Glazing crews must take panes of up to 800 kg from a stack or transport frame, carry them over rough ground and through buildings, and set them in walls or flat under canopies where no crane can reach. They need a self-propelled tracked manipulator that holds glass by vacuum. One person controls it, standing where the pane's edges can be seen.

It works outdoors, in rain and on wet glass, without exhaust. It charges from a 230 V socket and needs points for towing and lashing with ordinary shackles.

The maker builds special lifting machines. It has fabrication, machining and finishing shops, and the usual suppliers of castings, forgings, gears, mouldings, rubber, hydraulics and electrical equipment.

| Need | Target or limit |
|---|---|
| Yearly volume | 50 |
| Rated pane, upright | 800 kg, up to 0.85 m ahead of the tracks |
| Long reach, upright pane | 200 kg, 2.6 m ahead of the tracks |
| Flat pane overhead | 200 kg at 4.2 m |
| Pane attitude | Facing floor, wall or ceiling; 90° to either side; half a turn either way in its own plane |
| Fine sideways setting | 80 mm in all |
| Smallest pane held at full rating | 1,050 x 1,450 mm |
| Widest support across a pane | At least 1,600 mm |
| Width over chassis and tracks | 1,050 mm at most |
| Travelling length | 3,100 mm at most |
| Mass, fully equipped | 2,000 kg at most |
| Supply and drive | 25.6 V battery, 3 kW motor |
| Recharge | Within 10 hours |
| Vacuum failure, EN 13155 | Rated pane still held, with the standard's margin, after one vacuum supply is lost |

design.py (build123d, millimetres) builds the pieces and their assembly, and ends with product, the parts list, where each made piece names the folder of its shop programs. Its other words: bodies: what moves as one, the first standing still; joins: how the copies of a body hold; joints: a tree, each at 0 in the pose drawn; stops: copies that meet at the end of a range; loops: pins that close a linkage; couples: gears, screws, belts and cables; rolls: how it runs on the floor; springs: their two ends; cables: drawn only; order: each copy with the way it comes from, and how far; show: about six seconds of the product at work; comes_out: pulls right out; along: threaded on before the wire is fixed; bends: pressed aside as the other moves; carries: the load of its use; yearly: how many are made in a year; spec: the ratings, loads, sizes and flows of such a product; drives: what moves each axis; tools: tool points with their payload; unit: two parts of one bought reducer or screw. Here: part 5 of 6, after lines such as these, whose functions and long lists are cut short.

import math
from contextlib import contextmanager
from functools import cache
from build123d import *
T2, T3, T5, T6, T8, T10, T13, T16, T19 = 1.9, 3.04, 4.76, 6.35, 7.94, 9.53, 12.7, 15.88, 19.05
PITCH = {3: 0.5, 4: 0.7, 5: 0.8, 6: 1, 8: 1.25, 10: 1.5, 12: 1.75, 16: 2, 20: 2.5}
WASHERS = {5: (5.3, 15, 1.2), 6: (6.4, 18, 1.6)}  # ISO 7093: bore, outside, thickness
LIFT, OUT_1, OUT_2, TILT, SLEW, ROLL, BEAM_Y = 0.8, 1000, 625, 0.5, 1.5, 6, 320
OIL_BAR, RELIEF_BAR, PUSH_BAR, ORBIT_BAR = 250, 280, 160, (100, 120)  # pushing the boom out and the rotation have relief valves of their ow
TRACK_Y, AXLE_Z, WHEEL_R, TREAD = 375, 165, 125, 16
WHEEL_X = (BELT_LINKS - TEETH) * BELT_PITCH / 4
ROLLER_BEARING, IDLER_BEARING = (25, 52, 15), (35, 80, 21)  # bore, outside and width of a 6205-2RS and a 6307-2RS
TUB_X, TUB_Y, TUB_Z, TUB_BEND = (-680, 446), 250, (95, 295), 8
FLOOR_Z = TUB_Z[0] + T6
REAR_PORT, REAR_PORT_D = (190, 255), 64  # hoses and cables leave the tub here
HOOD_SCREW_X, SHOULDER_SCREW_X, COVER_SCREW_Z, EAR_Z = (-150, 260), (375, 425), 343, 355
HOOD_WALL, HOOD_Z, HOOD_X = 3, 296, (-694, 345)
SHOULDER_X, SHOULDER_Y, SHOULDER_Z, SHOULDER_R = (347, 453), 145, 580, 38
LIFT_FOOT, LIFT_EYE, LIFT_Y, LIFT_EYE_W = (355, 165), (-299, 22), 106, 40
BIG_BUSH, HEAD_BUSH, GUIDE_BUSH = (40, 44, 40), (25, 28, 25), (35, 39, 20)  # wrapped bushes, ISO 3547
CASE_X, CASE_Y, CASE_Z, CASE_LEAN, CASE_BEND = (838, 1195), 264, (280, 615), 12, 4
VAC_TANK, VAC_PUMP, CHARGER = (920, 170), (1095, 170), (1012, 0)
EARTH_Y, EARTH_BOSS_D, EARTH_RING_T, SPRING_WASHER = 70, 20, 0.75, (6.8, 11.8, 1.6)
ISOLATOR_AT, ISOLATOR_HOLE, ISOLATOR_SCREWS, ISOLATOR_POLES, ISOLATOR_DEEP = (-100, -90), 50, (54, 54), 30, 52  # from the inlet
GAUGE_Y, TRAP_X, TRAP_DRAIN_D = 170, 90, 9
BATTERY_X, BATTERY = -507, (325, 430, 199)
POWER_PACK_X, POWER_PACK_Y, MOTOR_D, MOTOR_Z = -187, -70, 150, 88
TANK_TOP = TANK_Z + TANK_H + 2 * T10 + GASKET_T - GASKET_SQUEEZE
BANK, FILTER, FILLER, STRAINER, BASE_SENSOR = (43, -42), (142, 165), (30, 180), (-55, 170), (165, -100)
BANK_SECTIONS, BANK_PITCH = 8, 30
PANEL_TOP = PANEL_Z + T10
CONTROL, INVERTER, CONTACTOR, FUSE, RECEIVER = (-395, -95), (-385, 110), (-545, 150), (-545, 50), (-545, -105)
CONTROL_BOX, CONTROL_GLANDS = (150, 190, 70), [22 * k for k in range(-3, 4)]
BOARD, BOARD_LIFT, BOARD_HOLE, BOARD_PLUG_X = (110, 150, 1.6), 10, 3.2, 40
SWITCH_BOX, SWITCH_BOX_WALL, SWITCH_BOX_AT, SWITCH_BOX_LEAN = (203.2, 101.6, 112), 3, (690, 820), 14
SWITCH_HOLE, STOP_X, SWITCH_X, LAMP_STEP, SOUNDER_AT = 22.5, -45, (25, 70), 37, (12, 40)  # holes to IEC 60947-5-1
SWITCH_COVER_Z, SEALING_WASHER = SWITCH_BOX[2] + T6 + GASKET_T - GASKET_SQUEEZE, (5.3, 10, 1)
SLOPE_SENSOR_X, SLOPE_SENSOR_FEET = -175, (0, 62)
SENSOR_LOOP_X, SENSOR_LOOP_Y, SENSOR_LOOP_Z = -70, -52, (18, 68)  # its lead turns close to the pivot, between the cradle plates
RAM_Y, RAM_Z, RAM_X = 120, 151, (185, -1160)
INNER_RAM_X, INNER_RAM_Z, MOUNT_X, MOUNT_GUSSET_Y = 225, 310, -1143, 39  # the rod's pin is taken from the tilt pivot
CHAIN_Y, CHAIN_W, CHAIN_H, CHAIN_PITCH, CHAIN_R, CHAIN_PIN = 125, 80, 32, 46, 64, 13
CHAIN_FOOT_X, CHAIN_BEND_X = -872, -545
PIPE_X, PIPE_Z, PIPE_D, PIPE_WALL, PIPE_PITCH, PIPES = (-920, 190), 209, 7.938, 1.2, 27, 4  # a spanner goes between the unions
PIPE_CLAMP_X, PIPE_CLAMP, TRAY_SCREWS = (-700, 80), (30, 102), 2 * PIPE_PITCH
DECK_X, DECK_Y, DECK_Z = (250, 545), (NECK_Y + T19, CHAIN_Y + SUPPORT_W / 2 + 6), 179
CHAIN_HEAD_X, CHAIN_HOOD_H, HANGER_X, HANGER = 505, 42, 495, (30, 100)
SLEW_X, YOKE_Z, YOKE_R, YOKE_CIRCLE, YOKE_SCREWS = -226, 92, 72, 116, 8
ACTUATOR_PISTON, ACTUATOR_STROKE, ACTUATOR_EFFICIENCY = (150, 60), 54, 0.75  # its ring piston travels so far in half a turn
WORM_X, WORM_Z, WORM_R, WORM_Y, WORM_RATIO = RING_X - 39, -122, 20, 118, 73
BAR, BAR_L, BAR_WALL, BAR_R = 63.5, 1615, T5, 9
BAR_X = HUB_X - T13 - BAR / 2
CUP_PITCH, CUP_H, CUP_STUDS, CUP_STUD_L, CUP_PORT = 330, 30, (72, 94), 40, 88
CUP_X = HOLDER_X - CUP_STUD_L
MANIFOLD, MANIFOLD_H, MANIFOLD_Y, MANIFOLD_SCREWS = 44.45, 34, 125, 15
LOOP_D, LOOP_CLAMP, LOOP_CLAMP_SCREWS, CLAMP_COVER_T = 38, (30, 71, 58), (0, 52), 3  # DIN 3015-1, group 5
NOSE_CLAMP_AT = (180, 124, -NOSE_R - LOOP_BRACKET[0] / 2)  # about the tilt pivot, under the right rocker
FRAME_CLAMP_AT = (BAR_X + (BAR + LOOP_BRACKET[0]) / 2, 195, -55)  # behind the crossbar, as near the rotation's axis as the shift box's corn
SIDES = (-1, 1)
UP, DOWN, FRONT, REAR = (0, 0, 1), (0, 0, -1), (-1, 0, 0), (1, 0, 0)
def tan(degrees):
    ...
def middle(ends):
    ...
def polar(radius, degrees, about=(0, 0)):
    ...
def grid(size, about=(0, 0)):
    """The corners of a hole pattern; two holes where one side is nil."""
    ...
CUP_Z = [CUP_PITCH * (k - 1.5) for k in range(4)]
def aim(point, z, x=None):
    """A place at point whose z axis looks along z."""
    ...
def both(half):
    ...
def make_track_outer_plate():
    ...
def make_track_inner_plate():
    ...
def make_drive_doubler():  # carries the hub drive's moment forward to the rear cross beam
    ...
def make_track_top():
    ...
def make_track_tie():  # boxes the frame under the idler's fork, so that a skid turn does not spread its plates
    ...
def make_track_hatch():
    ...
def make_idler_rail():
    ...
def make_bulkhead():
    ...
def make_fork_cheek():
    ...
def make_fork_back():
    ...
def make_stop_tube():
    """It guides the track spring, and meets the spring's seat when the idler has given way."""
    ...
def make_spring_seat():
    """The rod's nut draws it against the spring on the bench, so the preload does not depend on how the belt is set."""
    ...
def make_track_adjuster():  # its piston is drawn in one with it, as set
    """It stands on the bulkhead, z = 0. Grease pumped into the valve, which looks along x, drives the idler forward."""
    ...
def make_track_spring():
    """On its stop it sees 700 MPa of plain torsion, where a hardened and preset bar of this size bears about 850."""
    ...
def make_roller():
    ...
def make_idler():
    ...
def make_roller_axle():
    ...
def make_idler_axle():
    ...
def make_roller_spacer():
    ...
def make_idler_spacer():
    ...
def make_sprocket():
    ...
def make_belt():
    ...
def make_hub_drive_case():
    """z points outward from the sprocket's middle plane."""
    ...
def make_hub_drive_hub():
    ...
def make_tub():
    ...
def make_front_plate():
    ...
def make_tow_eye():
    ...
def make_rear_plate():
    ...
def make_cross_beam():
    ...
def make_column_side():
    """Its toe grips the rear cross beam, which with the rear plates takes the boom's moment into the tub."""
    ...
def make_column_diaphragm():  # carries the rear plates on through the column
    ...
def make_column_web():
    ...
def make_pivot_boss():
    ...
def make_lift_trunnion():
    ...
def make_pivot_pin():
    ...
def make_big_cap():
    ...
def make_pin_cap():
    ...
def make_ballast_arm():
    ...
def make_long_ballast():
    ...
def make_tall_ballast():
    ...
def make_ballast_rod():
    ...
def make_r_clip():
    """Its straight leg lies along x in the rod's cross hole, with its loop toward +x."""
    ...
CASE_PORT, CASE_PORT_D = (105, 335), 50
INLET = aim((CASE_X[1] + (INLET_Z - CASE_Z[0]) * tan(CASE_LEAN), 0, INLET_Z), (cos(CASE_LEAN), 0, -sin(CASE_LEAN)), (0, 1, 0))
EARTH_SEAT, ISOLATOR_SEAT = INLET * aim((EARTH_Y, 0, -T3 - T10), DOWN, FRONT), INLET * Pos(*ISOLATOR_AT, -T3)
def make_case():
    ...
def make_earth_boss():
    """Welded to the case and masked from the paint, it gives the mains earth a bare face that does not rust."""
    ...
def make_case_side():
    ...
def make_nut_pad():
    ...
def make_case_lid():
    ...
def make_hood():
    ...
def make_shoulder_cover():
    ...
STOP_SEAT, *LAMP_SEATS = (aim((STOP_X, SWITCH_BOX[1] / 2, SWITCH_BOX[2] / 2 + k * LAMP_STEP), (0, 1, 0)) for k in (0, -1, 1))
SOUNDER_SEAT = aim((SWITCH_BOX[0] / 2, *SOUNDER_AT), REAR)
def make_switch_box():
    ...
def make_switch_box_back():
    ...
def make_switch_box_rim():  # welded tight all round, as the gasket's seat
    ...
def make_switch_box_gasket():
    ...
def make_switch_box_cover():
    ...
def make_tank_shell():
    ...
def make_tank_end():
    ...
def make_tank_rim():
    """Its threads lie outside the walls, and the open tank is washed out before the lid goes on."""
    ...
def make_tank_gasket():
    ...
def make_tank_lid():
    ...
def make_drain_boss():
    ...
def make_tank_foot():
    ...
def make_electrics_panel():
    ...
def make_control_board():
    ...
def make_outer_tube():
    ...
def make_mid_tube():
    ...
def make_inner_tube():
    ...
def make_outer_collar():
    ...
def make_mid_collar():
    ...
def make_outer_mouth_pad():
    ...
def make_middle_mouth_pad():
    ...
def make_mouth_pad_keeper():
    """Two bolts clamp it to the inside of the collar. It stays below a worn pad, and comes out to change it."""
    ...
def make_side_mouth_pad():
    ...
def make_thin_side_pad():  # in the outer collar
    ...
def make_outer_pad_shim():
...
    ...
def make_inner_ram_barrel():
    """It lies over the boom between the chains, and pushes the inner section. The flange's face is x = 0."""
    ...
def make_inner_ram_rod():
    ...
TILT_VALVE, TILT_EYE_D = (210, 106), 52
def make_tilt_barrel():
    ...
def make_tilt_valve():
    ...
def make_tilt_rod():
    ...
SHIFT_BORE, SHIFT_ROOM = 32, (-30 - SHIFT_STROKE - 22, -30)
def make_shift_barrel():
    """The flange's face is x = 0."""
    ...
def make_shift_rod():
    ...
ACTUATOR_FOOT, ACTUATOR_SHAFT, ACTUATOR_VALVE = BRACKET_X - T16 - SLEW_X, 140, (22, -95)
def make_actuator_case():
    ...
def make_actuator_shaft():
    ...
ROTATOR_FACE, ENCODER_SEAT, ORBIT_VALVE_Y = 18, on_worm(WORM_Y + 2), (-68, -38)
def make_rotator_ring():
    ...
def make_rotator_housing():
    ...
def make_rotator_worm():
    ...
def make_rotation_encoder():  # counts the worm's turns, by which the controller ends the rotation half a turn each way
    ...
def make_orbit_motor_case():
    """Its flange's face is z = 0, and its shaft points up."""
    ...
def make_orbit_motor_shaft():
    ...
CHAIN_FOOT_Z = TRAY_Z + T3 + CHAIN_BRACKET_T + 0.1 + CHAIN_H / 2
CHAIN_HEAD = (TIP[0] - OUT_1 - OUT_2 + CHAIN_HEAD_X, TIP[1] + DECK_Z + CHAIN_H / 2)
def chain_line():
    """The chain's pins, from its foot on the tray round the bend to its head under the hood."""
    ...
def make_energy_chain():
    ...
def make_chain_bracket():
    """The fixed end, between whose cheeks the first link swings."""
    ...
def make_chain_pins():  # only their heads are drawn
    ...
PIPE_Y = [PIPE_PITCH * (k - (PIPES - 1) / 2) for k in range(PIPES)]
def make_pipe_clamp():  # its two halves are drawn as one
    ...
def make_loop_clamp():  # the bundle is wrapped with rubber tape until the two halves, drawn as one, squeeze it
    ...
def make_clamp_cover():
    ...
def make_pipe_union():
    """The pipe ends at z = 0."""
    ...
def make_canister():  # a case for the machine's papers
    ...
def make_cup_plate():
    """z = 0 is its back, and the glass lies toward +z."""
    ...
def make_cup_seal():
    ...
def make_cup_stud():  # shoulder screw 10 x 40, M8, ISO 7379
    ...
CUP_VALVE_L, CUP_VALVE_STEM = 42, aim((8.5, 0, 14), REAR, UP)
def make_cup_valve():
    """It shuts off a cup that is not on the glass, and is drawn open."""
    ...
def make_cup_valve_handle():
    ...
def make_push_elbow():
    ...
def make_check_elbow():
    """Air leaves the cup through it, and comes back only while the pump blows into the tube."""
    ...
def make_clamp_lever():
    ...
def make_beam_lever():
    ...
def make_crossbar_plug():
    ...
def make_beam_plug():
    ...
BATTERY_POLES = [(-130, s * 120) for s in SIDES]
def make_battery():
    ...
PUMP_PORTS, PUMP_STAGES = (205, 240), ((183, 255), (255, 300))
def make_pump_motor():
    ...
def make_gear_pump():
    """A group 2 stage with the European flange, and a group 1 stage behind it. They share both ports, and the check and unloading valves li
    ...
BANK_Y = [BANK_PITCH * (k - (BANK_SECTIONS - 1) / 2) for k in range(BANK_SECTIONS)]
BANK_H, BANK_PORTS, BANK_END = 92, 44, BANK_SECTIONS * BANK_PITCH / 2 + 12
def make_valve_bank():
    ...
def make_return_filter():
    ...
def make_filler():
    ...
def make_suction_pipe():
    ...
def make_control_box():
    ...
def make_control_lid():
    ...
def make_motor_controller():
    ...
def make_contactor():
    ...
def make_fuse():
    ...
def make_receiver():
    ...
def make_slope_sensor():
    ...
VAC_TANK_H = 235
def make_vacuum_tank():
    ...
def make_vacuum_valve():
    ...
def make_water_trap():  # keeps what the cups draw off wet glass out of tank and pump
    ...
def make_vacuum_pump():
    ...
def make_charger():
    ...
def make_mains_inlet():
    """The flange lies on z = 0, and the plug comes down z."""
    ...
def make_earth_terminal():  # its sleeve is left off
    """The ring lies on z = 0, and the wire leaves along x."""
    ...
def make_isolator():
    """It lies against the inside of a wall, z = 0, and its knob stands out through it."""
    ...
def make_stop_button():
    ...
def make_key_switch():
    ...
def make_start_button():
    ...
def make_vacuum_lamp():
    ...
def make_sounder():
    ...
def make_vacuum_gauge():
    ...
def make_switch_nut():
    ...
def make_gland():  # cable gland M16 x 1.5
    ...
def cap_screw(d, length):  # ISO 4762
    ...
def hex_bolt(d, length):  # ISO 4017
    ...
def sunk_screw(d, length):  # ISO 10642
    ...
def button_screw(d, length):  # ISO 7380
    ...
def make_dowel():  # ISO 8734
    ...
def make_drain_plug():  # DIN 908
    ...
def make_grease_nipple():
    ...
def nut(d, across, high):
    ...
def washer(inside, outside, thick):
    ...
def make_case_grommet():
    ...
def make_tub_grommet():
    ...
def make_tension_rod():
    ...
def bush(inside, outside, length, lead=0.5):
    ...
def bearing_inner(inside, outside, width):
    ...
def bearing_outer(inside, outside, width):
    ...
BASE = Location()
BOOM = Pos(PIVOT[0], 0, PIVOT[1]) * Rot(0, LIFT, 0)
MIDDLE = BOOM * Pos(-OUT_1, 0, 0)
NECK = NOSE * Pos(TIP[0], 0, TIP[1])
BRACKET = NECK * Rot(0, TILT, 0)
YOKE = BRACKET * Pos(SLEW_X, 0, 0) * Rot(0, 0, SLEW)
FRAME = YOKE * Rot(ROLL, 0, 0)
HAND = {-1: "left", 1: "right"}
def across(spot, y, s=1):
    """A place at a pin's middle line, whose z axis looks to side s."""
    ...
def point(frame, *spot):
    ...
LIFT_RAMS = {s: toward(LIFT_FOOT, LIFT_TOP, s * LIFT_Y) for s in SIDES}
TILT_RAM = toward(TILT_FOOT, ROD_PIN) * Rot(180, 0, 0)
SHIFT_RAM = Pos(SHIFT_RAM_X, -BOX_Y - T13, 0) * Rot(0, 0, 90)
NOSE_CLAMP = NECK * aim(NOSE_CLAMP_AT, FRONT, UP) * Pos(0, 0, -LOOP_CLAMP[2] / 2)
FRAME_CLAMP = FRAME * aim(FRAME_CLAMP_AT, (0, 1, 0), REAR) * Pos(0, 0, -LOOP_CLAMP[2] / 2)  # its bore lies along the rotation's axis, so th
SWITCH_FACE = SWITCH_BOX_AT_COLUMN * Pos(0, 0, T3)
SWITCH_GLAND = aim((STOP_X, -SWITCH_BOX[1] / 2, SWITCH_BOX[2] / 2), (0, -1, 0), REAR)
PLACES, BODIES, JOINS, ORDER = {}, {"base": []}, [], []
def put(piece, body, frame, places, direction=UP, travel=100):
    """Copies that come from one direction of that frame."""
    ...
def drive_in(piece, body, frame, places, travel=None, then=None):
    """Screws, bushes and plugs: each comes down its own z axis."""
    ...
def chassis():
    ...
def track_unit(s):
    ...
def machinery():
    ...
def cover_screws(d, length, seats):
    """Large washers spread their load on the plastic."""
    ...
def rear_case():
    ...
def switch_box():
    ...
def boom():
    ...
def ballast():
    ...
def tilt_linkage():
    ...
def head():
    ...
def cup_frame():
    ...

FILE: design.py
def covers():
    for s in SIDES:
        put("Shoulder cover", "base", BASE, Pos(middle(SHOULDER_X), 0, 0) * Rot(0, 0, 90 - 90 * s), UP, 310)
    drive_in("Button screw M6x10", "base", BASE, [across((x, COVER_SCREW_Z), s * (TUB_Y + T2), s) for x in SHOULDER_SCREW_X for s in SIDES])
    put("Hood", "base", BASE, Pos(), UP, 320)
    cover_screws(6, 12, [across((x, COVER_SCREW_Z), s * (TUB_Y + HOOD_WALL + 0.73), s) for x in HOOD_SCREW_X for s in SIDES])


chassis()
for side in SIDES:
    track_unit(side)
machinery()
rear_case()
boom()
switch_box()
ballast()
tilt_linkage()
head()
BEAM_LEVERS = cup_frame()
covers()


# ======== Hoses and cables ========
CABLES = []
HOSE, SLEEVING, RED, BLUE, GREY = "black rubber", "#1c1c22 fabric", "#d0202c plastic", "#1e8fe0 plastic", "dark grey plastic"
HOSE_D, TUBE_D, COIL_R, FERRULE_OUT = 10, 8, 25, 15  # thermoplastic hose DN5 with one wire braid: 340 bar, least bend radius 30
CHAIN_LANES, CABLE_LANE, TAIL_TURN_X = (-30, -13.5, 13.5, 30), 21.75, PIPE_X[1] + 85  # a vacuum tube lies in the middle of each chain


def on(body, frame, *spots):
    return [(body, Vector(point(frame, *spot))) for spot in spots]


def fixed(*spots):
    return on("base", BASE, *spots)


def lay(d, finish, corners, radius=None):
    """A line through corners, each rounded to the radius, or as far as the straights beside it allow. Past a corner that is on no body it hangs free."""
    legs = [b - a for (_, a), (_, b) in zip(corners, corners[1:])]
    ways = [leg.normalized() for leg in legs]
    wants = [0, *((radius or 4 * d) * tan(a.get_angle(b) / 2) for a, b in zip(ways, ways[1:])), 0]
    share = [min(1, leg.length / (a + b + 1)) for leg, a, b in zip(legs, wants, wants[1:])]
    through = [(*corners[0], ways[0])]
    for k, (body, corner) in enumerate(corners[1:-1], 1):
        reach = max(wants[k] * min(share[k - 1], share[k]), 0.5)
        if body:
            through += [(body, corner - ways[k - 1] * reach, ways[k - 1]), (body, corner + ways[k] * reach, ways[k])]
    through.append((*corners[-1], ways[-1]))
    through = [b for a, b in zip([None, *through], through) if not a or b is through[-1] or (b[1] - a[1]).length > 2]
    CABLES.append({"d": d, "finish": finish, "through": [[body, [round(v, 2) for v in spot], [round(v, 4) for v in along]] for body, spot, along in through]})


def ferrule(start, end):
    """A hose's swaged coupling, on a straight between two corners."""
    lay(HOSE_D + 3, "zinc steel", [start, end])


def part_way(a, b, share):
    return a[0], a[1] + (b[1] - a[1]) * share


def coiled(start, end, turns, hand, bodies):
    """The corners round which a coiled tube winds on the cup frame, four to a turn."""
    axis, last = Plane(start, REAR, Vector(end) - Vector(start)), 4 * turns + 1
    spots = [axis.from_local_coords((*polar(COIL_R * 2**0.5, hand * (45 + 90 * k)), math.dist(start, end) * k / last)) for k in range(last + 1)]
    return [on(bodies[2 * k > last], FRAME, tuple(spot))[0] for k, spot in enumerate(spots)]


def bank_port(section, row, high):
    x, y = BANK[0] + (row - 0.5) * BANK_PORTS, BANK[1] + BANK_Y[section]
    return [(x, y, TANK_TOP + BANK_H + 12), (x, y, high)]


def up_column(y, row):
    """From under the hood up the column's front, in a bow that the lift draws on, and over the pivot."""
    out = 13 * row
    return fixed((470 - out, y, 440 + out), (572 - out, y, 740), (558 - 2 * out, y, 980), (640 - out, y, 1150)) + on("boom", BOOM, (-70, y, 62 + out), (60, y, 62 + out))


def turn_up(y, chain_y):
    """From the pipes' front end in an open loop, back to the chain's foot."""
    return on("boom", BOOM, (PIPE_X[0] - 85, y, PIPE_Z), (PIPE_X[0] - 85, y, PIPE_Z + 92), (PIPE_X[0] - 5, chain_y, CHAIN_FOOT_Z))


def under_tray(y, chain_y):
    """Round the boom's tail, forward beside the pipes and up to the chain's foot."""
    return on("boom", BOOM, (TAIL_TURN_X, y, 68), (TAIL_TURN_X, y, PIPE_Z)) + turn_up(y, chain_y)


def through_chain(y):
    """From the chain's foot round its bend to its head."""
    pins = [p for p in chain_line() if p[1] > CHAIN_FOOT_Z + 1 and p[0] < CHAIN_BEND_X - 100][::4]
    turn = [(CHAIN_BEND_X + CHAIN_R - 2, y, CHAIN_FOOT_Z + k * 2 * CHAIN_R) for k in (0, 1)]
    return on("inner", BOOM, *turn, *((x, y, z) for x, z in pins if x > CHAIN_HEAD[0] + 50)) + on("inner", NECK, (CHAIN_HEAD_X - 40, y, HOOD_LINE_Z))


def in_clamp(body, seat, *along):
    """Points on the middle line of a loop clamp's bore."""
    return on(body, seat, *((x, 0, LOOP_CLAMP[2] / 2) for x in along))


HOOD_LINE_Z = DECK_Z + CHAIN_H / 2
LEFT_SLEEVES = (  # each holds a hose of the side shift, and as far as its low point one of the slew
    on("inner", NECK, (250, -143, HOOD_LINE_Z), (175, -143, HOOD_LINE_Z), (122, -140, 30), (60, -125, -130)) + on("bracket", BRACKET, (-75, -100, -70), (-80, -100, 170)) + on("yoke", YOKE, (-30, -135, 245), (-190, -170, 175), (-190, -205, 135)),
    on("inner", NECK, (250, -111, HOOD_LINE_Z), (160, -112, HOOD_LINE_Z), (85, -112, 20), (10, -98, -115)) + on("bracket", BRACKET, (-135, -96, -80), (-140, -98, 240)) + on("yoke", YOKE, (-125, -125, 225), (-140, -150, 145)))
TILT_SLEEVE = on("inner", NECK, (250, 152, HOOD_LINE_Z), (150, 152, HOOD_LINE_Z), (190, 125, 385)) + on("tilt barrel", NECK, (290, 30, 430), (365, 5, 450))
# Only its two clamps hold the deep loop: all of it is slack for tilt, slew, side shift and half a turn of the frame each way, when it rises and lies round the shift box.
DEEP_LOOP = in_clamp(None, NOSE_CLAMP, -250) + on("carriage", YOKE, (185, 92, -515), (10, 72, -548), (-130, 45, -495)) + on(None, YOKE, (-240, 45, -390)) + in_clamp(None, FRAME_CLAMP, 110)
NOSE_RUN = on("inner", NECK, (250, 114, HOOD_LINE_Z), (140, 118, HOOD_LINE_Z), (*NOSE_CLAMP_AT[:2], -15))
FRAME_SLEEVE = NOSE_RUN + in_clamp("inner", NOSE_CLAMP, -LOOP_CLAMP[0] / 2) + DEEP_LOOP + in_clamp("frame", FRAME_CLAMP, *both(-LOOP_CLAMP[0] / 2))
FRAME_RUN = FRAME_SLEEVE + in_clamp("frame", FRAME_CLAMP, -55)  # the lines part under the crossbar


def inside(sleeve, y, z=0):
    """A line's way in a sleeve, beside its middle."""
    return [(body, spot + Vector(0, y, z)) for body, spot in sleeve]

def hydraulics():
    pump_z, tank_z = FLOOR_Z + MOTOR_Z + 66, TANK_TOP + BANK_H - 8
    pressure_y, suction_y = (POWER_PACK_Y + y for y in PUMP_PORTS)
    lay(22, HOSE, fixed((*STRAINER, TANK_TOP + 38), (*STRAINER, 380), (POWER_PACK_X, suction_y, 380), (POWER_PACK_X, suction_y, pump_z)))
    inlet, outlet = ((BANK[0] + s * BANK_PORTS / 2, BANK[1] + BANK_END) for s in SIDES)
    lay(16, HOSE, fixed((POWER_PACK_X, pressure_y, pump_z), (POWER_PACK_X, pressure_y, 440), (*inlet, 440), (*inlet, tank_z)))
    lay(16, HOSE, fixed((*outlet, tank_z), (*outlet, 425), (*FILTER, 425), (*FILTER, TANK_TOP + 52)))
    for row in (0, 1):
        high = 455 - 30 * row
        for s, section in ((-1, 0), (1, BANK_SECTIONS - 1)):  # tracks
            y, x = s * (REAR_PORT[0] - 8 + 16 * row), WHEEL_X - 20 + 40 * row
            lay(13, HOSE, fixed(*bank_port(section, row, high), (240, y, high - 30), (375, y, REAR_PORT[1] + 10), (480, y, REAR_PORT[1] + 10), (x, s * 218, 275), (x, s * 218, AXLE_Z + 40)))
        port = 95 + 30 * row  # lift: to the left cylinder's valve, and across to the right one
        lay(HOSE_D, HOSE, fixed(*bank_port(1, row, high), (215, -LIFT_Y, high)) + on("left lift barrel", LIFT_RAMS[-1], (port, 0, 150), (port, 0, 68)))
        lay(HOSE_D, HOSE, on("left lift barrel", LIFT_RAMS[-1], (port, 22, 50)) + on("right lift barrel", LIFT_RAMS[1], (port, -22, 50)))
        valve = (RAM_Y + OUTER_VALVE_Y, RAM_Z - 10 + 20 * row)  # both extensions; only their sum is steered
        lay(HOSE_D, HOSE, fixed(*bank_port(6, row, high), (250, 27.5, high)) + up_column(27.5, row) + on("boom", BOOM, (275, valve[0], 62 + 13 * row), (275, *valve), (RAM_X[0] - OUTER_VALVE_X[0], *valve)))
        y, x, z = RAM_Y - 5 + 10 * row, MOUNT_X + T19 + 7, INNER_RAM_Z - 12 + 14 * row  # steel pipes from the first cylinder's rod to the second's valve
        lay(TUBE_D, "zinc steel", on("middle", MIDDLE, (RAM_X[1] + 46, y, RAM_Z + 32), (x, y - 12, 215), (x, 66 + 9 * row, 252 + 4 * row), (x, 50, z), (MOUNT_X + T19 - INNER_VALVE_X[1], 50, z)))
        left, slew_z = LEFT_SLEEVES[row], 15 - 30 * row  # the slew's hoses hug the bracket, inside the sweep of the shift box
        for section, (s, pipe), ends in (
            (2, (-1, 2 * row), inside(left, -5) + on("yoke", YOKE * SHIFT_RAM, (SHIFT_ROOM[row] - 4, 0, 85), (SHIFT_ROOM[row] - 4, 0, 32))),
            (3, (-1, 2 * row + 1), inside(left[:5], 5) + on("bracket", BRACKET, (-75 - 60 * row, ACTUATOR_VALVE[1], slew_z), (SLEW_X + ACTUATOR_VALVE[0], ACTUATOR_VALVE[1], slew_z))),
            (4, (1, row), inside(FRAME_RUN, 11 * row - 5.5, -6) + on("frame", FRAME, (BAR_X, -50, -215 - 12 * row), *((WORM_X + middle(ORBIT_VALVE_Y), -150 - 35 * row, z) for z in (-215 - 12 * row, WORM_Z - 24)))),
            (5, (1, 2 + row), inside(TILT_SLEEVE, 11 * row - 5.5) + on("tilt barrel", NECK * TILT_RAM, *[(TILT_VALVE[0] + 55, -24, TILT_VALVE[1] + 48)][:row], (TILT_VALVE[0] + 58 - 96 * row, 0, TILT_VALVE[1] + 48))),
        ):
            y, lane, chain_y = s * CHAIN_Y + PIPE_Y[pipe], 11 * section - 38.5, s * CHAIN_Y + CHAIN_LANES[pipe]
            lay(HOSE_D, HOSE, fixed(*bank_port(section, row, high), (250, lane, high)) + up_column(lane, row) + on("boom", BOOM, (TAIL_TURN_X, y, 62 + 13 * row), (TAIL_TURN_X, y, PIPE_Z), (PIPE_X[1] + 40, y, PIPE_Z)), 60)
            lay(HOSE_D, HOSE, on("boom", BOOM, (PIPE_X[0] - 40, y, PIPE_Z)) + turn_up(y, chain_y) + through_chain(chain_y) + ends, 130)
            CABLES.append({"d": HOSE_D + 3, "finish": "zinc steel", "through": CABLES[-1]["through"][:4]})  # a wire guard keeps the loop from kinking
            ferrule(*(part_way(*up_column(lane, row)[:2], share) for share in (0.55 + 0.15 * (section % 2), 0.75 + 0.15 * (section % 2))))  # on the column's front
            ferrule(*(part_way(*ends[:2], reach / (ends[1][1] - ends[0][1]).length) for reach in (-8, FERRULE_OUT)))  # at the chain hood's mouth
    for sleeve, d in (*((left, 32) for left in LEFT_SLEEVES), (TILT_SLEEVE, 32), (FRAME_SLEEVE, LOOP_D)):
        lay(d, SLEEVING, [part_way(*sleeve[:2], FERRULE_OUT / (sleeve[1][1] - sleeve[0][1]).length), *sleeve[1:]], 130)


def to_rear_case(s, rise):
    """From the tub's side through its rear plate and under the ballast into the rear case."""
    return [(380, s * REAR_PORT[0], REAR_PORT[1] + rise), (490, s * REAR_PORT[0], REAR_PORT[1] + rise), (780, s * (CASE_PORT[0] - 12), CASE_PORT[1] + rise), (860, s * (CASE_PORT[0] - 12), CASE_PORT[1] + rise)]


def vacuum():
    valve_z, face = CASE_Z[0] + T3 + VAC_TANK_H + 18, BAR_X - BAR / 2
    for s, colour, row in ((-1, RED, -1.5), (1, BLUE, -0.8)):
        y, chain_y, feed_x = s * VAC_TANK[1], s * CHAIN_Y, face - MANIFOLD_H - 15
        for port_y in (y, y - s * 26):  # the pump's inlet, and its outlet, which blows the cups off
            lay(TUBE_D, colour, fixed((VAC_PUMP[0] + 48, port_y, CASE_Z[0] + T3 + 112), (VAC_PUMP[0] + 48, port_y, valve_z), (VAC_TANK[0] + 22, port_y, valve_z)))
        lay(6, colour, on("base", INLET, (s * GAUGE_Y, 0, -30), (s * GAUGE_Y, 0, -60)) + fixed((VAC_PUMP[0], y + s * 25, valve_z), (VAC_TANK[0] + 22, y + s * 25, valve_z)))
        trap_y = y - s * TRAP_X
        lay(TUBE_D, GREY, fixed((VAC_TANK[0], trap_y, valve_z - 110), (VAC_TANK[0], trap_y, CASE_Z[0] - 4)))  # the trap's water leaves through the floor
        supply = fixed((VAC_TANK[0] + 20, trap_y, valve_z), (VAC_TANK[0] + 55, trap_y, valve_z), (VAC_TANK[0] + 55, trap_y, 420), (VAC_TANK[0] + 20, trap_y + s * 13, CASE_PORT[1]), *to_rear_case(s, -10)[::-1], (255, s * 170, 330), (265, s * 38.5, 470))
        to_loop = inside(NOSE_RUN[:2], 5, 6) if s > 0 else on("inner", NECK, (DECK_X[0], chain_y, HOOD_LINE_Z), (210, chain_y, HOOD_LINE_Z), (210, -112, -90), (240, 119, -90), (240, 119, 60), (NOSE_CLAMP_AT[0] - 12, 119, 60))
        head_run = to_loop + inside(FRAME_RUN[2:], s * 5, 6) + on("frame", FRAME, (BAR_X - 20, 100 + s * 65, -140), (feed_x, s * MANIFOLD_Y, -140), (feed_x, s * MANIFOLD_Y, -20))
        lay(TUBE_D, colour, supply + up_column(s * 38.5, row) + under_tray(chain_y, chain_y) + through_chain(chain_y) + head_run, 130)
        if s < 0:
            lay(TUBE_D + 4, SLEEVING, head_run[:len(to_loop) + 1], 130)  # where it crosses under the boom's nose
        # A circuit feeds two cups of each beam, which pull about the pane's middle and alone hold 830 kg upright with a factor of two.
        # Each cup also has its own check valve: a burst or pulled tube vents none, and a leaking lip only its own. Seven cups hold 1450 kg so.
        x, tip, middle_y, cup_y = face - MANIFOLD_H / 2 + 2, MANIFOLD / 2 + CUP_VALVE_L - 10, s * MANIFOLD_Y, BEAM_Y - CUP_PORT
        for port, side, z, start, end, turns in (
            ((0, 1), -s, CUP_Z[3], (-s * 70, 150), (-s * 225, 420), 11),
            ((s, 0), s, CUP_Z[2], (s * 215, 45), (s * 222, 85), 4),
            ((0, -1), s, CUP_Z[0], (s * 190, -155), (s * 225, -420), 11),
            ((-s, 0), -s, CUP_Z[1], (-s * 20, -50 + 12 * s), (-s * 155, -70), 6),
        ):
            beam, cup_z = f"{HAND[side]} beam", z - math.copysign(14, z)
            first = on("frame", FRAME, *((x, middle_y + port[0] * r, port[1] * r) for r in (tip, tip + 36)))
            if z == CUP_Z[3]:  # these two cross above the crossbar, one in front of the other
                first += on("frame", FRAME, (x - 12 - 12 * s, 0, 125))
            last = on(beam, FRAME, (CUP_X + 15, side * cup_y, cup_z - math.copysign(36, z)), (CUP_X + 15, side * cup_y, cup_z))
            lay(TUBE_D, colour, first + coiled((CUP_X + 66, *start), (CUP_X + 66, *end), turns, s, ("frame", beam)) + last)


def electrics():
    def terminal(spot, x, y, high):
        return spot[0] + x, spot[1] + y, PANEL_TOP + high

    def gland(k, *rest):
        x, y, z = terminal(CONTROL, 0, CONTROL_GLANDS[k], 36)
        return fixed((x + BOARD_PLUG_X - 4, y, z - 10), (x + 58, y, z), (x + 128 + 6 * k, y, z), *rest)

    minus, plus = ((BATTERY_X + x, y, FLOOR_Z + BATTERY[2] + 19) for x, y in BATTERY_POLES)
    fuse_in, fuse_out = (terminal(FUSE, 0, s * 25, 41) for s in SIDES)
    switch_in, switch_out = (terminal(CONTACTOR, 0, s * 13, 79) for s in SIDES)
    posts = [terminal(INVERTER, 20, y, 63) for y in (-48, -24, 0, 24, 48)]
    lay(12, RED, fixed(plus, (plus[0] + 10, 30, 335), (fuse_in[0] - 45, *fuse_in[1:]), fuse_in))
    lay(12, RED, fixed(fuse_out, (FUSE[0], 95, 375), (FUSE[0], 118, switch_in[2] + 2), switch_in))
    lay(12, RED, fixed(switch_out, (-470, switch_out[1], switch_out[2]), (-410, *posts[4][1:]), posts[4]))
    for k, start in enumerate(([minus, (minus[0], -233, minus[2]), (-540, -233, 300)], [posts[3], (-290, posts[3][1], 385), (-290, 70, 425), (-290, -233, 425), (-290, -233, 313)])):  # to the isolator, and back
        port_y, case_y, pole = 32 * k - REAR_PORT[0] - 16, 13 * k - CASE_PORT[0] - 6, ISOLATOR_POLES * (k - 0.5)
        way_there = (230, -233, start[-1][2]), (380, port_y, REAR_PORT[1] - 8), (490, port_y, REAR_PORT[1] - 8), (780, case_y, CASE_PORT[1] + 12), (858, case_y, CASE_PORT[1] + 12), (905, case_y + 49, 360), (1050, case_y + 49, 400)
        lay(12, HOSE, fixed(*start, *way_there) + on("base", ISOLATOR_SEAT, (pole, 0, -ISOLATOR_DEEP - 55), (pole, 0, -ISOLATOR_DEEP)))
    box_z = FLOOR_Z + MOTOR_Z + 88
    for k, post in enumerate(posts[:3]):
        x = POWER_PACK_X - 24 + 24 * k
        lay(12, "orange plastic", fixed(post, (x, *post[1:]), (x, -30, box_z), (x, -90, box_z)))
    plug = terminal(INVERTER, -37, 0, 60)
    lay(8, GREY, gland(6, (-231, 0, 400), (-430, 15, 395), (FUSE[0] + 40, FUSE[1], 330), terminal(FUSE, 15, 0, 20)))
    lay(6, HOSE, fixed(terminal(FUSE, 15, 0, 20), (FUSE[0] + 60, FUSE[1] + 12, 345), (-450, 120, 400), (-400, posts[3][1], 392), posts[3]))  # its return
    lay(6, GREY, gland(5, (-237, -40, 410), (-420, 30, 410), (plug[0], 70, plug[2] + 4), plug))
    lay(6, GREY, fixed(plug, (-480, 130, 377), (-490, CONTACTOR[1], 335), terminal(CONTACTOR, 26, 0, 25)))
    lay(6, GREY, fixed(plug, (-480, 105, 377), (-580, 105, 360), (-600, 0, 335), (BATTERY_X - 130, 0, FLOOR_Z + BATTERY[2] + 12)))
    lay(6, GREY, gland(4, (-243, CONTROL[1] + 22, 400), (-480, -85, 400), (-487, RECEIVER[1], 338), terminal(RECEIVER, 40, 0, 28)))
    plug_x, plug_y = BANK[0] - 118, BANK[1] + BANK_Y[2]
    lay(8, GREY, gland(3, (plug_x - 50, plug_y, TANK_TOP + 50), (plug_x, plug_y, TANK_TOP + 50)))
    for s, k in ((-1, 1), (1, 2)):  # each vacuum circuit: valve, switch and pump
        lane = [(-249, s * 215, 400), (200, s * 215, 345)]
        lay(8, GREY, gland(k, *lane, *to_rear_case(s, -2), (1000, s * 105, 340), (1000, s * 120, 580), (VAC_TANK[0] + 15, s * (VAC_TANK[1] - 23), 580)))
        lay(6, GREY, fixed((VAC_TANK[0] + 15, s * (VAC_TANK[1] - 18), 565), (1000, s * (VAC_TANK[1] - 18), 565), (995, s * VAC_TANK[1], CASE_Z[0] + 53), (VAC_PUMP[0] - 78, s * VAC_TANK[1], CASE_Z[0] + 53)))
    tap = terminal(FUSE, -15, 0, 20)
    lay(8, HOSE, fixed(tap, (-600, 30, tap[2]), (-605, -60, tap[2]), minus))  # the charger's return
    lay(8, HOSE, on("base", INLET, (0, 0, -22), (0, 0, -60)) + fixed((1185, 0, 420), (CHARGER[0] + 135, 0, 420)))  # mains, three cores
    lay(3, "#8fc31f plastic", on("base", INLET, (0, 8, -22), (0, 8, -40), (26, 0, -40)) + on("base", EARTH_SEAT, (40, 0, 1.65), (15, 0, 1.65)))  # earth
    lay(10, GREY, fixed(tap, (-600, 70, 340), (-600, 205, 350), (200, 225, 325), *to_rear_case(1, 10)[:3], (890, 93, CASE_PORT[1] + 10), (885, 70, 490), (910, 0, 510), (910, 0, CASE_Z[0] + T3 + 170)))  # charger, two cores of 6 mm2
    mouth_of = SWITCH_FACE * SWITCH_GLAND
    to_box = gland(0, (-260, -225, 330), (200, -225, 320), *to_rear_case(-1, 18)[:1], (478, -REAR_PORT[0], REAR_PORT[1] + 18), (478, -170, 460), (575, -130, 700))
    lay(8, GREY, to_box + on("base", mouth_of, (0, 0, 62), (0, 0, -SWITCH_BOX[1] + 47)))
    for x in SWITCH_X:
        lay(4, GREY, on("base", SWITCH_FACE, (STOP_X + 7.5, 10, SWITCH_BOX[2] / 2), (x, 0, SWITCH_BOX[2] / 2 - 10), (x, 0, SWITCH_COVER_Z + T3 - 47)))
    for seat in (*LAMP_SEATS, SOUNDER_SEAT):  # two cores each
        lay(4, GREY, on("base", mouth_of, (0, 0, -SWITCH_BOX[1] + 47), (0, 0, -SWITCH_BOX[1] + 72)) + on("base", SWITCH_FACE * seat, (0, 0, -72), (0, 0, -47)))
    # The CAN line goes on from the receiver to the sensors of the chassis's slope, pressure, the boom's slope, stroke and rotation.
    bus = terminal(RECEIVER, 40, 0, 28)
    level = [[(BASE_SENSOR[0] + s * 8, BASE_SENSOR[1], TANK_TOP + high) for high in (24, 55)] for s in SIDES]
    lay(6, GREY, fixed(bus, (-483, RECEIVER[1] - 12, bus[2]), (-483, -215, bus[2] + 8), (-260, -212, 345), (level[0][0][0], -210, level[0][1][2]), *level[0][::-1]))
    lay(6, GREY, fixed(*level[1], (230, -200, level[1][1][2])) + on("left lift barrel", LIFT_RAMS[-1], (140, -60, 60), (140, -22, 55)))
    loop = on("boom", BOOM, *((SENSOR_LOOP_X, SENSOR_LOOP_Y, z) for z in SENSOR_LOOP_Z), *((SLOPE_SENSOR_X, y, SENSOR_LOOP_Z[1]) for y in (SENSOR_LOOP_Y, -23)))
    lay(6, GREY, on("left lift barrel", LIFT_RAMS[-1], (150, 10, 58), (260, 40, 70)) + up_column(-38, 1)[:4] + loop)  # the loop is its slack for the lift
    stroke = on("boom", BOOM, *((RAM_X[0] - middle(OUTER_VALVE_X), RAM_Y + OUTER_VALVE_Y, RAM_Z - below) for below in (75, 22)))
    lay(6, GREY, on("boom", BOOM, (SLOPE_SENSOR_X + 22, 0, BELLY_Z - 15), (-110, 38, 80), (70, 38, 80)) + stroke)
    rod_eye = on("inner", NECK, (215, -CHAIN_Y - CABLE_LANE, HOOD_LINE_Z), (215, -70, 190), (315, -70, 190), (315, -10, 190), (INNER_RAM_X, -10, 187))
    encoder = inside(FRAME_RUN, 0, 13) + on("frame", FRAME, (BAR_X, FRAME_CLAMP_AT[1], -185), (WORM_X, WORM_Y + 22, -185), (WORM_X, WORM_Y + 22, WORM_Z - 21))
    for s, end in zip(SIDES, (rod_eye, encoder)):
        y = s * (CHAIN_Y + CABLE_LANE)
        along = on("boom", BOOM, (SLOPE_SENSOR_X + 22, s * 10, BELLY_Z - 15), (-110, s * 45, 80), (60, s * 45, 80)) + under_tray(s * (CHAIN_Y + PIPE_CLAMP[1] / 2 + 3), y)
        lay(6, GREY, along + through_chain(y) + end, 130)


hydraulics()
vacuum()
electrics()


def placed(piece, name):
    return [place * piece for place in PLACES[name]]


if __name__ == "__main__":
    assembly = Compound(children=[
        *placed(make_tub(), "Tub"),  # Tub
        *placed(make_column_side(), "Column side"),  # Column side
        *placed(make_column_web(), "Column web"),  # Column web
        *placed(make_column_diaphragm(), "Column diaphragm"),  # Column diaphragm
        *placed(make_pivot_boss(), "Pivot boss"),  # Pivot boss
        *placed(make_lift_trunnion(), "Lift trunnion"),  # Lift trunnion
        *placed(make_ballast_arm(), "Ballast arm"),  # Ballast arm
        *placed(make_cross_beam(), "Cross beam"),  # Cross beam
        *placed(make_front_plate(), "Front plate"),  # Front plate
        *placed(make_tow_eye(), "Tow eye"),  # Tow eye
        *placed(make_rear_plate(), "Rear plate"),  # Rear plate
        *placed(make_track_inner_plate(), "Track inner plate"),  # Track inner plate
        *placed(make_idler_rail(), "Idler rail"),  # Idler rail
        *placed(make_track_top(), "Track top"),  # Track top
        *placed(make_bulkhead(), "Bulkhead"),  # Bulkhead
        *placed(make_track_tie(), "Track tie"),  # Track tie
        *placed(make_track_outer_plate(), "Track outer plate"),  # Track outer plate
        *placed(make_drive_doubler(), "Drive doubler"),  # Drive doubler
        *placed(bush(*BIG_BUSH), "Bush 40"),  # Bush 40
        *placed(make_tub_grommet(), "Tub grommet"),  # Tub grommet
        *placed(make_track_adjuster(), "Track adjuster"),  # Track adjuster
        *placed(hex_bolt(12, 30), "Hex bolt M12x30"),  # Hex bolt M12x30
        *placed(make_fork_back(), "Fork back"),  # Fork back
        *placed(make_fork_cheek(), "Fork cheek"),  # Fork cheek
        *placed(make_stop_tube(), "Stop tube"),  # Stop tube
        *placed(make_tension_rod(), "Tension rod"),  # Tension rod
        *placed(make_track_spring(), "Track spring"),  # Track spring
        *placed(make_spring_seat(), "Spring seat"),  # Spring seat
        *placed(nut(16, 24, 19.6), "Lock nut M16"),  # Lock nut M16
        *placed(make_idler(), "Idler"),  # Idler
        *placed(bearing_outer(*IDLER_BEARING), "Idler bearing outer ring"),  # Idler bearing outer ring
        *placed(bearing_inner(*IDLER_BEARING), "Idler bearing inner ring"),  # Idler bearing inner ring
        *placed(make_idler_spacer(), "Idler spacer"),  # Idler spacer
        *placed(make_idler_axle(), "Idler axle"),  # Idler axle
        *placed(make_roller(), "Roller"),  # Roller
        *placed(bearing_outer(*ROLLER_BEARING), "Bearing outer ring"),  # Bearing outer ring
        *placed(bearing_inner(*ROLLER_BEARING), "Bearing inner ring"),  # Bearing inner ring
        *placed(make_roller_axle(), "Roller axle"),  # Roller axle
        *placed(make_roller_spacer(), "Roller spacer"),  # Roller spacer
        *placed(hex_bolt(12, 25), "Hex bolt M12x25"),  # Hex bolt M12x25
        *placed(make_track_hatch(), "Track hatch"),  # Track hatch
        *placed(hex_bolt(8, 12), "Hex bolt M8x12"),  # Hex bolt M8x12
        *placed(make_hub_drive_case(), "Hub drive case"),  # Hub drive case
        *placed(make_hub_drive_hub(), "Hub drive hub"),  # Hub drive hub
        *placed(cap_screw(10, 35), "Cap screw M10x35"),  # Cap screw M10x35
        *placed(make_sprocket(), "Sprocket"),  # Sprocket
        *placed(make_belt(), "Track belt"),  # Track belt
        *placed(make_battery(), "Battery"),  # Battery
        *placed(make_pump_motor(), "Pump motor"),  # Pump motor
        *placed(make_gear_pump(), "Gear pump"),  # Gear pump
        *placed(make_tank_shell(), "Tank shell"),  # Tank shell
        *placed(make_tank_end(), "Tank end"),  # Tank end
        *placed(make_tank_rim(), "Tank rim"),  # Tank rim
        *placed(make_tank_foot(), "Tank foot"),  # Tank foot
        *placed(make_drain_boss(), "Drain boss"),  # Drain boss
        *placed(hex_bolt(8, 16), "Hex bolt M8x16"),  # Hex bolt M8x16
        *placed(make_drain_plug(), "Drain plug"),  # Drain plug
        *placed(make_tank_gasket(), "Tank gasket"),  # Tank gasket
        *placed(make_tank_lid(), "Tank lid"),  # Tank lid
        *placed(cap_screw(6, 20), "Cap screw M6x20"),  # Cap screw M6x20
        *placed(make_valve_bank(), "Valve bank"),  # Valve bank
        *placed(make_return_filter(), "Return filter"),  # Return filter
        *placed(make_filler(), "Oil filler"),  # Oil filler
        *placed(make_suction_pipe(), "Suction pipe"),  # Suction pipe
        *placed(cap_screw(8, 16), "Cap screw M8x16"),  # Cap screw M8x16
        *placed(make_electrics_panel(), "Electrics panel"),  # Electrics panel
        *placed(make_control_box(), "Control box"),  # Control box
        *placed(make_motor_controller(), "Motor controller"),  # Motor controller
        *placed(make_contactor(), "Contactor"),  # Contactor
        *placed(make_fuse(), "Main fuse"),  # Main fuse
        *placed(make_receiver(), "Radio receiver"),  # Radio receiver
        *placed(cap_screw(5, 12), "Cap screw M5x12"),  # Cap screw M5x12
        *placed(make_control_board(), "Control board"),  # Control board
        *placed(cap_screw(3, 8), "Cap screw M3x8"),  # Cap screw M3x8
        *placed(make_control_lid(), "Control box lid"),  # Control box lid
        *placed(cap_screw(4, 20), "Cap screw M4x20"),  # Cap screw M4x20
        *placed(make_case(), "Rear case"),  # Rear case
        *placed(make_case_side(), "Case side"),  # Case side
        *placed(make_nut_pad(), "Nut pad"),  # Nut pad
        *placed(make_earth_boss(), "Earth boss"),  # Earth boss
        *placed(make_mains_inlet(), "Mains inlet"),  # Mains inlet
        *placed(cap_screw(3, 10), "Cap screw M3x10"),  # Cap screw M3x10
        *placed(nut(3, 5.5, 2.4), "Nut M3"),  # Nut M3
        *placed(make_earth_terminal(), "Earth terminal"),  # Earth terminal
        *placed(washer(*SPRING_WASHER), "Spring washer M6"),  # Spring washer M6
        *placed(cap_screw(6, 10), "Cap screw M6x10"),  # Cap screw M6x10
        *placed(make_isolator(), "Battery isolator"),  # Battery isolator
        *placed(cap_screw(6, 16), "Cap screw M6x16"),  # Cap screw M6x16
        *placed(nut(6, 10, 7), "Lock nut M6"),  # Lock nut M6
        *placed(make_vacuum_gauge(), "Vacuum gauge"),  # Vacuum gauge
        *placed(make_switch_nut(), "Switch nut"),  # Switch nut
        *placed(make_case_grommet(), "Case grommet"),  # Case grommet
        *placed(make_charger(), "Charger"),  # Charger
        *placed(make_vacuum_pump(), "Vacuum pump"),  # Vacuum pump
        *placed(make_vacuum_tank(), "Vacuum tank"),  # Vacuum tank
        *placed(make_vacuum_valve(), "Vacuum valve"),  # Vacuum valve
        *placed(make_water_trap(), "Water trap"),  # Water trap
        *placed(hex_bolt(6, 12), "Hex bolt M6x12"),  # Hex bolt M6x12
        *placed(make_case_lid(), "Case lid"),  # Case lid
        *placed(washer(*WASHERS[5]), "Washer M5"),  # Washer M5
        *placed(button_screw(5, 16), "Button screw M5x16"),  # Button screw M5x16
        *placed(make_outer_tube(), "Outer tube"),  # Outer tube
        *placed(make_belly_plate(), "Belly plate"),  # Belly plate
        *placed(make_cradle_plate(), "Cradle plate"),  # Cradle plate
        *placed(make_outer_collar(), "Outer collar"),  # Outer collar
        *placed(make_tail_plate(), "Tail plate"),  # Tail plate
        *placed(make_ram_saddle(), "Cylinder saddle"),  # Cylinder saddle
        *placed(make_stud_plate(), "Stud plate"),  # Stud plate
        *placed(make_ram_stud(), "Cylinder stud"),  # Cylinder stud
        *placed(make_roof_plate(), "Roof plate"),  # Roof plate
        *placed(make_chain_tray(), "Chain tray"),  # Chain tray
        *placed(make_nut_plate(), "Nut plate"),  # Nut plate
        *placed(make_canister(), "Canister"),  # Canister
        *placed(make_slope_sensor(), "Slope sensor"),  # Slope sensor
        *placed(make_pipe_clamp(), "Pipe clamp"),  # Pipe clamp
        *placed(make_pipe(), "Oil pipe"),  # Oil pipe
        *placed(make_pipe_union(), "Pipe union"),  # Pipe union
        *placed(cap_screw(5, 25), "Cap screw M5x25"),  # Cap screw M5x25
        *placed(make_mid_tube(), "Middle tube"),  # Middle tube
        *placed(make_mid_collar(), "Middle collar"),  # Middle collar

        *placed(make_cylinder_bracket(), "Cylinder bracket"),  # Cylinder bracket
        *placed(make_bracket_gusset(), "Bracket gusset"),  # Bracket gusset
        *placed(make_chain_support(), "Chain support"),  # Chain support
        *placed(make_middle_pad_keeper(), "Middle pad keeper"),  # Middle pad keeper
        *placed(make_inner_pad_keeper(), "Inner pad keeper"),  # Inner pad keeper
        *placed(make_side_pad_keeper(), "Side pad keeper"),  # Side pad keeper
        *placed(make_middle_tail_pad(), "Middle tail pad"),  # Middle tail pad
        *placed(make_side_tail_pad(), "Side tail pad"),  # Side tail pad
        *placed(sunk_screw(4, 10), "Sunk screw M4x10"),  # Sunk screw M4x10
        *placed(make_inner_tube(), "Inner tube"),  # Inner tube
        *placed(make_neck_diaphragm(), "Neck diaphragm"),  # Neck diaphragm
        *placed(make_nose_plate(), "Nose plate"),  # Nose plate
        *placed(make_left_gooseneck(), "Left gooseneck"),  # Left gooseneck
        *placed(make_gooseneck(), "Gooseneck"),  # Gooseneck
        *placed(make_loop_bracket(), "Loop bracket"),  # Loop bracket
        *placed(make_loop_clamp(), "Loop clamp"),  # Loop clamp
        *placed(make_clamp_cover(), "Clamp cover"),  # Clamp cover
        *placed(make_wide_boss(), "Wide boss"),  # Wide boss
        *placed(make_chain_deck(), "Chain deck"),  # Chain deck
        *placed(make_deck_hanger(), "Deck hanger"),  # Deck hanger
        *placed(make_chain_hood(), "Chain hood"),  # Chain hood
        *placed(bush(*HEAD_BUSH), "Bush 25"),  # Bush 25
        *placed(make_inner_tail_pad(), "Inner tail pad"),  # Inner tail pad
        *placed(make_middle_mouth_pad(), "Middle mouth pad"),  # Middle mouth pad
        *placed(make_side_mouth_pad(), "Side mouth pad"),  # Side mouth pad
        *placed(make_middle_pad_shim(), "Middle pad shim"),  # Middle pad shim
        *placed(make_side_pad_shim(), "Side pad shim"),  # Side pad shim
        *placed(make_mouth_pad_keeper(), "Mouth pad keeper"),  # Mouth pad keeper
        *placed(hex_bolt(8, 20), "Hex bolt M8x20"),  # Hex bolt M8x20
        *placed(make_outer_mouth_pad(), "Outer mouth pad"),  # Outer mouth pad
        *placed(make_thin_side_pad(), "Thin side pad"),  # Thin side pad
        *placed(make_outer_pad_shim(), "Outer pad shim"),  # Outer pad shim
        *placed(make_ram_spacer(), "Cylinder spacer"),  # Cylinder spacer
        *placed(make_outer_ram_barrel(), "Outer cylinder barrel"),  # Outer cylinder barrel
        *placed(make_outer_ram_gland(), "Outer cylinder gland"),  # Outer cylinder gland
        *placed(make_outer_ram_valve(), "Outer cylinder valve"),  # Outer cylinder valve
        *placed(make_outer_ram_rod(), "Outer cylinder rod"),  # Outer cylinder rod
        *placed(make_pin_cap(), "Pin cap"),  # Pin cap
        *placed(sunk_screw(10, 25), "Sunk screw M10x25"),  # Sunk screw M10x25
        *placed(make_saddle_cap(), "Saddle cap"),  # Saddle cap
        *placed(cap_screw(8, 30), "Cap screw M8x30"),  # Cap screw M8x30
        *placed(make_inner_ram_barrel(), "Inner cylinder barrel"),  # Inner cylinder barrel
        *placed(make_inner_ram_rod(), "Inner cylinder rod"),  # Inner cylinder rod
        *placed(cap_screw(10, 30), "Cap screw M10x30"),  # Cap screw M10x30
        *placed(make_neck_pin(), "Neck pin"),  # Neck pin
        *placed(make_pivot_pin(), "Pivot pin"),  # Pivot pin
        *placed(make_big_cap(), "Big cap"),  # Big cap
        *placed(make_lift_rod(), "Lift rod"),  # Lift rod
        *placed(make_lift_rod_end(), "Lift rod end"),  # Lift rod end
        *placed(make_lift_barrel(), "Lift barrel"),  # Lift barrel
        *placed(make_grease_nipple(), "Grease nipple"),  # Grease nipple
        *placed(make_chain_bracket(), "Chain bracket"),  # Chain bracket
        *placed(sunk_screw(5, 12), "Sunk screw M5x12"),  # Sunk screw M5x12
        *placed(make_energy_chain(), "Energy chain"),  # Energy chain
        *placed(make_chain_pins(), "Chain pins"),  # Chain pins
        *placed(make_switch_box_back(), "Switch box back"),  # Switch box back
        *placed(make_switch_box_rim(), "Switch box rim"),  # Switch box rim
        *placed(make_switch_box_gasket(), "Switch box gasket"),  # Switch box gasket
        *placed(make_switch_box(), "Switch box"),  # Switch box
        *placed(make_stop_button(), "Stop button"),  # Stop button
        *placed(make_vacuum_lamp(), "Vacuum lamp"),  # Vacuum lamp
        *placed(make_sounder(), "Sounder"),  # Sounder
        *placed(make_gland(), "Cable gland"),  # Cable gland
        *placed(nut(16, 24, 8), "Gland nut"),  # Gland nut
        *placed(make_switch_box_cover(), "Switch box cover"),  # Switch box cover
        *placed(make_key_switch(), "Key switch"),  # Key switch
        *placed(make_start_button(), "Start button"),  # Start button
        *placed(washer(*SEALING_WASHER), "Sealing washer"),  # Sealing washer
        *placed(button_screw(5, 12), "Button screw M5x12"),  # Button screw M5x12
        *placed(make_ballast_rod(), "Ballast rod"),  # Ballast rod
        *placed(make_tall_ballast(), "Tall ballast plate"),  # Tall ballast plate
        *placed(make_long_ballast(), "Long ballast plate"),  # Long ballast plate
        *placed(make_r_clip(), "R-clip"),  # R-clip
        *placed(make_bracket_face(), "Bracket face"),  # Bracket face
        *placed(make_bracket_cheek(), "Bracket cheek"),  # Bracket cheek
        *placed(make_tilt_boss(), "Tilt boss"),  # Tilt boss
        *placed(make_crank_boss(), "Crank boss"),  # Crank boss
        *placed(make_dowel(), "Dowel"),  # Dowel
        *placed(make_actuator_case(), "Rotary actuator case"),  # Rotary actuator case
        *placed(make_actuator_shaft(), "Rotary actuator shaft"),  # Rotary actuator shaft
        *placed(cap_screw(16, 40), "Cap screw M16x40"),  # Cap screw M16x40
        *placed(cap_screw(12, 35), "Cap screw M12x35"),  # Cap screw M12x35
        *placed(make_link_web(), "Link web"),  # Link web
        *placed(make_link_plate(), "Link plate"),  # Link plate
        *placed(make_crank_pin(), "Crank pin"),  # Crank pin
        *placed(make_tilt_barrel(), "Tilt barrel"),  # Tilt barrel
        *placed(make_tilt_valve(), "Tilt valve"),  # Tilt valve
        *placed(make_tilt_rod(), "Tilt rod"),  # Tilt rod
        *placed(make_rocker(), "Rocker"),  # Rocker
        *placed(make_rocker_pin(), "Rocker pin"),  # Rocker pin
        *placed(make_box_back(), "Box back"),  # Box back
        *placed(make_yoke_arm(), "Yoke arm"),  # Yoke arm
        *placed(make_box_end(), "Box end"),  # Box end
        *placed(make_box_roof(), "Box roof"),  # Box roof
        *placed(make_yoke_shim(), "Yoke shim"),  # Yoke shim
        *placed(make_carriage_plate(), "Carriage plate"),  # Carriage plate
        *placed(make_carriage_web(), "Carriage web"),  # Carriage web
        *placed(bush(*GUIDE_BUSH), "Bush 35"),  # Bush 35
        *placed(make_rotator_ring(), "Rotator ring"),  # Rotator ring
        *placed(make_rotator_housing(), "Rotator housing"),  # Rotator housing
        *placed(make_rotator_worm(), "Rotator worm"),  # Rotator worm
        *placed(sunk_screw(12, 35), "Sunk screw M12x35"),  # Sunk screw M12x35
        *placed(make_orbit_motor_case(), "Orbit motor case"),  # Orbit motor case
        *placed(make_orbit_motor_shaft(), "Orbit motor shaft"),  # Orbit motor shaft
        *placed(cap_screw(12, 30), "Cap screw M12x30"),  # Cap screw M12x30
        *placed(make_rotation_encoder(), "Rotation encoder"),  # Rotation encoder
        *placed(make_guide_rod(), "Guide rod"),  # Guide rod
        *placed(make_shift_barrel(), "Shift barrel"),  # Shift barrel
        *placed(make_shift_rod(), "Shift rod"),  # Shift rod
        *placed(hex_bolt(10, 25), "Hex bolt M10x25"),  # Hex bolt M10x25
        *placed(make_crossbar(), "Crossbar"),  # Crossbar
        *placed(make_hub_plate(), "Hub plate"),  # Hub plate
        *placed(cap_screw(12, 25), "Cap screw M12x25"),  # Cap screw M12x25
        *placed(make_manifold(), "Manifold"),  # Manifold
        *placed(make_cup_valve(), "Cup valve"),  # Cup valve
        *placed(make_cup_valve_handle(), "Cup valve handle"),  # Cup valve handle
        *placed(cap_screw(5, 40), "Cap screw M5x40"),  # Cap screw M5x40
        *placed(make_push_elbow(), "Push-in elbow"),  # Push-in elbow
        *placed(make_check_elbow(), "Check elbow"),  # Check elbow
        *placed(hex_bolt(10, 80), "Hex bolt M10x80"),  # Hex bolt M10x80
        *placed(nut(10, 16, 11.4), "Lock nut M10"),  # Lock nut M10
        *placed(make_cup_beam(), "Cup beam"),  # Cup beam
        *placed(make_beam_sleeve(), "Beam sleeve"),  # Beam sleeve
        *placed(make_beam_gusset(), "Beam gusset"),  # Beam gusset
        *placed(make_beam_pad(), "Beam pad"),  # Beam pad
        *placed(make_holder_sleeve(), "Holder sleeve"),  # Holder sleeve
        *placed(make_holder_plate(), "Holder plate"),  # Holder plate
        *placed(make_clamp_pad(), "Clamp pad"),  # Clamp pad
        *placed(make_cup_spring(), "Cup spring"),  # Cup spring
        *placed(make_cup_plate(), "Cup plate"),  # Cup plate
        *placed(make_cup_seal(), "Cup seal"),  # Cup seal
        *placed(make_cup_stud(), "Cup stud"),  # Cup stud
        *placed(make_cup_cover(), "Cup cover"),  # Cup cover
        *placed(make_cover_hem(), "Cover hem"),  # Cover hem
        *placed(make_cover_elastic(), "Cover elastic"),  # Cover elastic
        *placed(make_clamp_lever(), "Clamp lever"),  # Clamp lever
        *placed(cap_screw(6, 70), "Cap screw M6x70"),  # Cap screw M6x70
        *placed(make_beam_plug(), "Beam plug"),  # Beam plug
        *placed(make_beam_lever(), "Beam lever"),  # Beam lever
        *placed(make_crossbar_plug(), "Crossbar plug"),  # Crossbar plug
        *placed(make_shoulder_cover(), "Shoulder cover"),  # Shoulder cover
        *placed(button_screw(6, 10), "Button screw M6x10"),  # Button screw M6x10
        *placed(make_hood(), "Hood"),  # Hood
        *placed(washer(*WASHERS[6]), "Washer M6"),  # Washer M6
        *placed(button_screw(6, 12), "Button screw M6x12"),  # Button screw M6x12
    ])


# ======== The product ========
S355, S235, SHEET, PIN_STEEL = "structural steel S355", "mild steel S235", "steel DC01", "alloy steel 42CrMo4"
BLACK, ZINC = "black paint", "zinc steel"


def made(names, material, finish):
    return {name: {"folder": name.lower().replace(" ", "_"), "material": material, "finish": finish} for name in names.split(", ")}


def bought(name, material, finish, grams, *threads):
    return {"bought": name, "material": material, "finish": finish, "grams": grams, **({"threads": list(threads)} if threads else {})}


def thread(place, size, depth, male=False, pitch=None):
    """A thread from a place down its z axis."""
    return {"male": male, "d": size, "pitch": pitch or PITCH[size], "from": point(place, 0, 0, 0), "to": point(place, 0, 0, -depth)}


def area(bore_d, rod_d=0):
    return math.pi / 4 * (bore_d**2 - rod_d**2)


def feet_threads(feet, size):
    return [thread(aim((x, y, 0), DOWN), size, 2 * size) for x, y in grid(feet)]


SCREW_STANDARDS = {"Cap screw": "ISO4762", "Hex bolt": "ISO4017", "Sunk screw": "ISO10642", "Button screw": "ISO7380", "Nut M": "ISO4032", "Lock nut": "ISO7040"}
TRACK_TORQUE, ORBIT_CM3, WORM_EFFICIENCY = 1200, 32, 0.34  # N m at working pressure; the efficiency is of motor and worm together
SLEW_CM3 = area(*ACTUATOR_PISTON) * ACTUATOR_STROKE / 1000  # for half a turn
SLEW_TORQUE = round(SLEW_CM3 * OIL_BAR / 10 / math.pi * ACTUATOR_EFFICIENCY)
HUB_DRIVE = f"hydraulic travel motor with planetary gearbox 25:1 and spring brake, {TRACK_TORQUE} N m"
